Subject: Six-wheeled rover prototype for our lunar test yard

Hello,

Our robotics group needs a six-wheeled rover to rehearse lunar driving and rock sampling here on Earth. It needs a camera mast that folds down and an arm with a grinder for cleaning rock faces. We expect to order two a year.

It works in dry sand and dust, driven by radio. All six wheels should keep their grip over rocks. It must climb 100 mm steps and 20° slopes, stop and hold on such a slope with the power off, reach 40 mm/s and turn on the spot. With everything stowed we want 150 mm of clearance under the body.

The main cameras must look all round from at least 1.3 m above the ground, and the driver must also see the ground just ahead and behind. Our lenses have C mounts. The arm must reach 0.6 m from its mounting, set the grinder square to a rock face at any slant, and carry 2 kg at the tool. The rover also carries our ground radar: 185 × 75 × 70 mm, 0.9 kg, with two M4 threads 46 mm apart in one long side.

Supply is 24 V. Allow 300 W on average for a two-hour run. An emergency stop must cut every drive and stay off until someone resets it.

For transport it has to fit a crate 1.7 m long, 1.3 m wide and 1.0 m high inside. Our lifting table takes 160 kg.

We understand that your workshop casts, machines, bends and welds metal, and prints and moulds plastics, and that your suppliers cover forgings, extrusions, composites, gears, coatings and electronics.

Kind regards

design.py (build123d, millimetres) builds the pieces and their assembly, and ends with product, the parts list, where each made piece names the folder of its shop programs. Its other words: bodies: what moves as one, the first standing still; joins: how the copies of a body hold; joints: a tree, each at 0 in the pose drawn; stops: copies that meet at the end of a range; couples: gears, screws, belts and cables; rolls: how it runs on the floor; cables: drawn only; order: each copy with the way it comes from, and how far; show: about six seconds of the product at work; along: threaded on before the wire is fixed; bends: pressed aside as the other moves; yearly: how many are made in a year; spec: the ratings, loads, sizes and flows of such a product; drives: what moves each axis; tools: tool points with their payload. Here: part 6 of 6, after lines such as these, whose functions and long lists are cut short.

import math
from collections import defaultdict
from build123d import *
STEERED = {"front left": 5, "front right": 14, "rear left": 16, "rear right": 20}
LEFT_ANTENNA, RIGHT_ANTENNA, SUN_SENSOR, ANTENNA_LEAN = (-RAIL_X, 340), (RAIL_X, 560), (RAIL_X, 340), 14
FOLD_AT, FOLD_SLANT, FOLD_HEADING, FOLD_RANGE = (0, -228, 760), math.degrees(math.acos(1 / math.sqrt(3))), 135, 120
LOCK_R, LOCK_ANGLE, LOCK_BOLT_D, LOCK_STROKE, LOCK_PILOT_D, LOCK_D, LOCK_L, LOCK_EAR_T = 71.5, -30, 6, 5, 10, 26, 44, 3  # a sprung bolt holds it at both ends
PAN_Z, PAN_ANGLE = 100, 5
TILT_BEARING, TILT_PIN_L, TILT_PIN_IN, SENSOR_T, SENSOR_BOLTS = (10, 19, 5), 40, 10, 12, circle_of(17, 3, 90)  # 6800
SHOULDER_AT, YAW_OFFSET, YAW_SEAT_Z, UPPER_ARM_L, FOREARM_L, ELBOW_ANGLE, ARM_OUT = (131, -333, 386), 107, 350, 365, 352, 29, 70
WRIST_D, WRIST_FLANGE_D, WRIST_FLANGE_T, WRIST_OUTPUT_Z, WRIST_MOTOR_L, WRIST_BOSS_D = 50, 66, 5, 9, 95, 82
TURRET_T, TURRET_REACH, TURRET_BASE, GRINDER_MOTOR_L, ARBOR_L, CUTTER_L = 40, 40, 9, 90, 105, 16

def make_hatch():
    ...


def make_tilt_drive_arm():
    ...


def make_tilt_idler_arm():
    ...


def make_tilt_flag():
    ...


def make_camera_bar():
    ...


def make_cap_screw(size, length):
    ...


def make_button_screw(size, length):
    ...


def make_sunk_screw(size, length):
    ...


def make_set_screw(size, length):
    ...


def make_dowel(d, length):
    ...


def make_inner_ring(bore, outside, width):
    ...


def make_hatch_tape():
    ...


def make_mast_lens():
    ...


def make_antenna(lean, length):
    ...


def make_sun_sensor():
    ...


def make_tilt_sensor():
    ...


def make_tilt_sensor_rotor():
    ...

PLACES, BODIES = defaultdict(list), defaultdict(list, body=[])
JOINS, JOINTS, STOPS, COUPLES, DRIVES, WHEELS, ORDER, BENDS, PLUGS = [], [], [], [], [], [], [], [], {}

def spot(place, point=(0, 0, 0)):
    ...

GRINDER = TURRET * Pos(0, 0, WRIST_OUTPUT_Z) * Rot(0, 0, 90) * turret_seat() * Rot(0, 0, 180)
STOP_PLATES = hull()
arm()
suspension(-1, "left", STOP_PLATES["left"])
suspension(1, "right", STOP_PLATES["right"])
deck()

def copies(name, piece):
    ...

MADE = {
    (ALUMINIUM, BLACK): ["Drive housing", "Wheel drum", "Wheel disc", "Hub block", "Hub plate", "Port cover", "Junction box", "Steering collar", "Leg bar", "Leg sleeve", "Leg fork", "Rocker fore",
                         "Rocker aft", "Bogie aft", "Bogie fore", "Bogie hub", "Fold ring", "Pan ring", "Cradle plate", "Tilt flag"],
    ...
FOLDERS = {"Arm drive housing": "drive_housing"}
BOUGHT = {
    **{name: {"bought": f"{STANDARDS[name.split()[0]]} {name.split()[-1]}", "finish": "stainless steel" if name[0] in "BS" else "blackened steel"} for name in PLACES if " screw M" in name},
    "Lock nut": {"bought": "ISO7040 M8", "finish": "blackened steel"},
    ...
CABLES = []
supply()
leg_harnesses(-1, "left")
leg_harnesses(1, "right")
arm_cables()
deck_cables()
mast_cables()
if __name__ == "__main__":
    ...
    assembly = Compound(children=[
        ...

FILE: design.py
        *copies("Tilt bearing inner ring", make_inner_ring(*TILT_BEARING)),  # Tilt bearing inner ring
        *copies("Tilt sensor", make_tilt_sensor()),  # Tilt sensor
        *copies("Tilt sensor rotor", make_tilt_sensor_rotor()),  # Tilt sensor rotor
        *copies("Tilt drive arm", make_tilt_drive_arm()),  # Tilt drive arm
        *copies("Tilt idler arm", make_tilt_idler_arm()),  # Tilt idler arm
        *copies("Tilt pin", make_dowel(TILT_BEARING[0], TILT_PIN_L)),  # Tilt pin
        *copies("Tilt flag", make_tilt_flag()),  # Tilt flag
        *copies("Camera bar", make_camera_bar()),  # Camera bar
        *copies("Mast lens", make_mast_lens()),  # Mast lens
        *copies("Hatch tape", make_hatch_tape()),  # Hatch tape
        *copies("Hatch", make_hatch()),  # Hatch
        *copies("Left antenna", make_antenna(ANTENNA_LEAN, 170)),  # Left antenna
        *copies("Right antenna", make_antenna(0, 180)),  # Right antenna
        *copies("Sun sensor", make_sun_sensor()),  # Sun sensor
        *copies("Button screw M3x6", make_button_screw(3, 6)),  # Button screw M3x6

        *copies("Button screw M3x8", make_button_screw(3, 8)),  # Button screw M3x8
        *copies("Button screw M3x10", make_button_screw(3, 10)),  # Button screw M3x10
        *copies("Button screw M3x12", make_button_screw(3, 12)),  # Button screw M3x12
        *copies("Button screw M3x20", make_button_screw(3, 20)),  # Button screw M3x20
        *copies("Button screw M4x8", make_button_screw(4, 8)),  # Button screw M4x8
        *copies("Button screw M4x10", make_button_screw(4, 10)),  # Button screw M4x10
        *copies("Button screw M5x12", make_button_screw(5, 12)),  # Button screw M5x12
        *copies("Button screw M5x16", make_button_screw(5, 16)),  # Button screw M5x16
        *copies("Cap screw M3x10", make_cap_screw(3, 10)),  # Cap screw M3x10
        *copies("Cap screw M3x20", make_cap_screw(3, 20)),  # Cap screw M3x20
        *copies("Cap screw M3x25", make_cap_screw(3, 25)),  # Cap screw M3x25
        *copies("Cap screw M4x8", make_cap_screw(4, 8)),  # Cap screw M4x8
        *copies("Cap screw M4x10", make_cap_screw(4, 10)),  # Cap screw M4x10
        *copies("Cap screw M4x12", make_cap_screw(4, 12)),  # Cap screw M4x12
        *copies("Cap screw M4x16", make_cap_screw(4, 16)),  # Cap screw M4x16
        *copies("Cap screw M4x20", make_cap_screw(4, 20)),  # Cap screw M4x20
        *copies("Cap screw M4x25", make_cap_screw(4, 25)),  # Cap screw M4x25
        *copies("Cap screw M5x12", make_cap_screw(5, 12)),  # Cap screw M5x12
        *copies("Cap screw M5x16", make_cap_screw(5, 16)),  # Cap screw M5x16
        *copies("Cap screw M5x20", make_cap_screw(5, 20)),  # Cap screw M5x20
        *copies("Cap screw M5x25", make_cap_screw(5, 25)),  # Cap screw M5x25
        *copies("Cap screw M5x30", make_cap_screw(5, 30)),  # Cap screw M5x30
        *copies("Cap screw M5x35", make_cap_screw(5, 35)),  # Cap screw M5x35
        *copies("Cap screw M5x40", make_cap_screw(5, 40)),  # Cap screw M5x40
        *copies("Cap screw M6x16", make_cap_screw(6, 16)),  # Cap screw M6x16
        *copies("Cap screw M6x20", make_cap_screw(6, 20)),  # Cap screw M6x20
        *copies("Cap screw M6x25", make_cap_screw(6, 25)),  # Cap screw M6x25
        *copies("Cap screw M6x35", make_cap_screw(6, 35)),  # Cap screw M6x35
        *copies("Cap screw M8x16", make_cap_screw(8, 16)),  # Cap screw M8x16
        *copies("Cap screw M8x20", make_cap_screw(8, 20)),  # Cap screw M8x20
        *copies("Cap screw M8x30", make_cap_screw(8, 30)),  # Cap screw M8x30
        *copies("Cap screw M8x50", make_cap_screw(8, 50)),  # Cap screw M8x50
        *copies("Cap screw M8x55", make_cap_screw(8, 55)),  # Cap screw M8x55
        *copies("Cap screw M8x60", make_cap_screw(8, 60)),  # Cap screw M8x60
        *copies("Cap screw M8x100", make_cap_screw(8, 100)),  # Cap screw M8x100
        *copies("Set screw M5x6", make_set_screw(5, 6)),  # Set screw M5x6
        *copies("Sunk screw M3x6", make_sunk_screw(3, 6)),  # Sunk screw M3x6
        *copies("Sunk screw M3x10", make_sunk_screw(3, 10)),  # Sunk screw M3x10
        *copies("Sunk screw M3x12", make_sunk_screw(3, 12)),  # Sunk screw M3x12
        *copies("Sunk screw M4x8", make_sunk_screw(4, 8)),  # Sunk screw M4x8
        *copies("Sunk screw M4x10", make_sunk_screw(4, 10)),  # Sunk screw M4x10
        *copies("Sunk screw M4x12", make_sunk_screw(4, 12)),  # Sunk screw M4x12
        *copies("Sunk screw M4x16", make_sunk_screw(4, 16)),  # Sunk screw M4x16
        *copies("Sunk screw M5x16", make_sunk_screw(5, 16)),  # Sunk screw M5x16
        *copies("Sunk screw M6x20", make_sunk_screw(6, 20)),  # Sunk screw M6x20
    ])

product = {
    "name": "Six-wheeled lunar rover prototype",
    "yearly": 2,
    "pieces": {**{name: {"folder": FOLDERS.get(name, name.lower().replace(" ", "_")), "material": material, "finish": finish} for (material, finish), names in MADE.items() for name in names}, **BOUGHT},
    "bodies": dict(BODIES),
    "joins": JOINS,
    "joints": JOINTS,
    "stops": STOPS,
    "couples": COUPLES,
    "bends": BENDS,
    "drives": DRIVES,
    "rolls": {"along": [0, -1, 0], "wheels": WHEELS},
    "tools": [{"on": "Cup wheel-1", "at": spot(GRINDER, (0, 0, WRIST_OUTPUT_Z + ARBOR_L + CUTTER_L)), "payload_kg": 2}],
    "cables": CABLES,
    "order": ORDER,
    "show": [
        {"move": {**{f"{name} steer": -angle for name, angle in STEERED.items()}, "pan": 60, "tilt": 15}, "seconds": 1},
        {"move": {"roll": 300, "pan": -70}, "seconds": 1.2},
        {"move": {"yaw": ARM_OUT, "pan": -PAN_ANGLE, "tilt": -40}, "seconds": 1},
        {"move": {"shoulder": -30, "elbow": -115, "wrist": 65, "turret": -90}, "seconds": 1.2},
        {"move": {"grinder": 1080, "shoulder": 2}, "seconds": 0.8},
        {"move": {"pan": 90 - PAN_ANGLE, "tilt": 0, "fold lock": LOCK_STROKE}, "seconds": 0.5},
        {"move": {"fold": -FOLD_RANGE}, "seconds": 1},
        {"move": {"fold lock": 0}, "seconds": 0.2},
    ],
    "spec": {"grams": 120000, "volts": 24, "watts": 300, "run_hours": 2},
}
